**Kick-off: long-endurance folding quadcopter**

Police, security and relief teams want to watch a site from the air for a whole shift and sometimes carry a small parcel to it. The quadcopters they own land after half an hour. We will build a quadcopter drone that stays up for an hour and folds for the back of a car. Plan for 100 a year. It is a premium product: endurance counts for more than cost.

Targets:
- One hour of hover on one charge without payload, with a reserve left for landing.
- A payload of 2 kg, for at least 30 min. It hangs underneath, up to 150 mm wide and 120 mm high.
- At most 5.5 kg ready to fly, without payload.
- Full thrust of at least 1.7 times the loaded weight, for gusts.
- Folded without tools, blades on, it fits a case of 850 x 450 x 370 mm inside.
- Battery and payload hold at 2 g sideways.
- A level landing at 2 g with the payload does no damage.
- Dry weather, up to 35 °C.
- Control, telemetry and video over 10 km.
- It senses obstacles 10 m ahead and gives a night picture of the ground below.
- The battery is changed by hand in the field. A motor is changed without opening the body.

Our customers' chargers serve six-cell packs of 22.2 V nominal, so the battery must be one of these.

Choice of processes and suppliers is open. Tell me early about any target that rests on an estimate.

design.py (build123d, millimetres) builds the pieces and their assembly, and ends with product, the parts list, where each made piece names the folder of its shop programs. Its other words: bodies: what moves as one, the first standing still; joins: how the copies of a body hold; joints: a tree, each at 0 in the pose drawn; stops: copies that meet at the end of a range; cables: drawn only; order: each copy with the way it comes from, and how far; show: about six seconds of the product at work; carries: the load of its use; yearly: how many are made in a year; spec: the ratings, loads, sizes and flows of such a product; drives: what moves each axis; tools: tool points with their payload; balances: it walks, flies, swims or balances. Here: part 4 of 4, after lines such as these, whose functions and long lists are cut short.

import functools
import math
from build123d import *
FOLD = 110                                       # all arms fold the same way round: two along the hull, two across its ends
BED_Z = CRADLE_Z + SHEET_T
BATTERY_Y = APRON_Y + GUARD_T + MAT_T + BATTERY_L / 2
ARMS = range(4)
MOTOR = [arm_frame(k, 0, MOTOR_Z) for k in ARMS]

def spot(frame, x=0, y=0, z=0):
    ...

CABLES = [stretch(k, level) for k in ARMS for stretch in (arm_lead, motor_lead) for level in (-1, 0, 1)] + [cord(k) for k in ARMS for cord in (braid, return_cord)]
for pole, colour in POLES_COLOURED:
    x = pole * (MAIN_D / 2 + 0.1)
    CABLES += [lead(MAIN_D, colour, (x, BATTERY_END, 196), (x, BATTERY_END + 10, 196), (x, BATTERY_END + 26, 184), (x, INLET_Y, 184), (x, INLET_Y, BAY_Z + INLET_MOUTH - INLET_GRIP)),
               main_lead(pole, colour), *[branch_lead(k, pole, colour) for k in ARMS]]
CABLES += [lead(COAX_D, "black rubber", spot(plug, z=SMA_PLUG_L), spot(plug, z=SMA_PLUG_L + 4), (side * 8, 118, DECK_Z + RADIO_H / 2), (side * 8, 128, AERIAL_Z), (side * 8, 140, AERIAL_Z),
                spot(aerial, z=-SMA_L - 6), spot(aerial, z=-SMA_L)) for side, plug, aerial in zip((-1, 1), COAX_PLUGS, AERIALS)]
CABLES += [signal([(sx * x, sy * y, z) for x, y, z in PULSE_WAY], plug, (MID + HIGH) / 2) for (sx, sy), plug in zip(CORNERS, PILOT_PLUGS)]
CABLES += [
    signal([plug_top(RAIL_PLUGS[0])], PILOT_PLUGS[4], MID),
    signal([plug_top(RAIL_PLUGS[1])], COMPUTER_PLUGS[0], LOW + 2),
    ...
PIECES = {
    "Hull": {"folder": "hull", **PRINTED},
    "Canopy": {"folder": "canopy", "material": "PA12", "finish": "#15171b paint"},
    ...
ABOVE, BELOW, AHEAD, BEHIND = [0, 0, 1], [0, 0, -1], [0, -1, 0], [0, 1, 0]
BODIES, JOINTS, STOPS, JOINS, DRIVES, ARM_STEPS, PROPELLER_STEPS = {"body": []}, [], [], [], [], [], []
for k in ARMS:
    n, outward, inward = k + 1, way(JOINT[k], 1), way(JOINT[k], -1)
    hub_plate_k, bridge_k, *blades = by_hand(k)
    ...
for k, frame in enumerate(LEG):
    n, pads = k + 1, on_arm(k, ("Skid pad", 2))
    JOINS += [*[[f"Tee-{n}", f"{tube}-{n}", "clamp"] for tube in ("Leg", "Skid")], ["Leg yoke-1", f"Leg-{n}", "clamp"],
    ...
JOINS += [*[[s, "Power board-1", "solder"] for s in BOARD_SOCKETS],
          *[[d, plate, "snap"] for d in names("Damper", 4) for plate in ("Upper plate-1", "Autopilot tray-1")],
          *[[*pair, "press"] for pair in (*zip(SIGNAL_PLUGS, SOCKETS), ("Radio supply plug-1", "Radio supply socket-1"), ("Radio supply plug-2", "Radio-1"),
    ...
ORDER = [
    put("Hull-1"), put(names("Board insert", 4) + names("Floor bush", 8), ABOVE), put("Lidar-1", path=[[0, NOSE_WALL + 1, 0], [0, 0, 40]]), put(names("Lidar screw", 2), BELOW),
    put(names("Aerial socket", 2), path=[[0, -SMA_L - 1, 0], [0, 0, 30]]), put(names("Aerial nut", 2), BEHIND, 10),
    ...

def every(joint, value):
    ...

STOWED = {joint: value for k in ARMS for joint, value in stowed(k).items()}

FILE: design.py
product = {
    "name": "Long-endurance folding quadcopter",
    "yearly": 100,
    "pieces": PIECES, "bodies": BODIES, "joins": JOINS, "joints": JOINTS, "stops": STOPS, "drives": DRIVES, "balances": True,
    "tools": [{"on": "Cradle bed-1", "at": [0, 0, BED_Z], "payload_kg": 2}],
    "carries": [{"on": ["Cradle bed-1"], "newtons": 20}],
    # Rails: 22.2 V (25.2 full) from the pack (150 A peak), 23 A in hover and 37 A loaded, by XT90 (120 A peak) and twisted 6 mm2 leads to the power board.
    #   Each controller limits its motor to 28 A, so that the bus carries 114 A at most, and reports its current to the autopilot.
    #   From the board 5 V 2 A to the autopilot and 5 V 2 A to the computer by 2 mm plugs, and 12 V 2 A to the radio by a 2.5 mm plug that fits neither; each has its fuse and regulator.
    # Each motor (16 A rated, 28 A peak): three 1.3 mm2 leads from its 40 A controller, which takes 22.2 V by XT30 and a pulse and telemetry lead from the autopilot.
    #   They have an MR30 pair at each end; the socket at the tip is soldered on after the leads are drawn through the hinge.
    #   At the rated 16 A each phase pin conducts two thirds of the time (13 A rms), and the XT30 carries 16 A x 0.72 duty = 12 A: both under their 15 A.
    #   There are no brakes or encoders; the controllers commutate on the back voltage.
    # Lidar and GNSS puck: 5 V and data by one lead each from the autopilot. Camera and fan: 5 V from the computer. Computer and radio: data leads to the autopilot and to each other.
    # Aerials: one coax lead each from the radio to its socket in the tail.
    # Cooling: plates, rails, root blocks and baffle make the bay a duct. Air enters at gills, cheeks, floor and tail, passes the deck, runs forward through the fins of
    #   all four controllers at 1.5 to 2.5 m/s, and the fan blows 5 m3/h of it out below. On a 30 C day the controllers reach about 70 C in hover and 95 C loaded.
    # Stop: the safety switch in the puck and the transmitter's kill switch cut all four pulse outputs; the battery plug isolates everything.
    "cables": CABLES,
    "order": ORDER,
    "show": [{"move": STOWED, "seconds": 0.8},
             {"move": every("fold", FOLD), "seconds": 1}, {"move": every("fold", 0), "seconds": 1},
             {"move": {joint: 0 for joint in STOWED if "rotor" not in joint}, "seconds": 0.8}, {"move": every("rotor", 2880), "seconds": 3, "steady": True}],
    #   510 W in hover, so that the pack's 599 Wh give 60 min with 15 % left for the landing, and 37 min with the payload.
    "spec": {"grams": 4300, "volts": 22.2, "watts": 510, "run_hours": 1,
             "loads": [{"on": "Cradle bed-1", "newtons": 80, "way": [1, 0, 0], "at": [0, BATTERY_Y, BED_Z]}]   # pack and payload at 2 g sideways
             + [{"on": f"Motor seat-{k + 1}", "newtons": 33, "way": ABOVE, "at": spot(MOTOR[k])} for k in ARMS]},
}
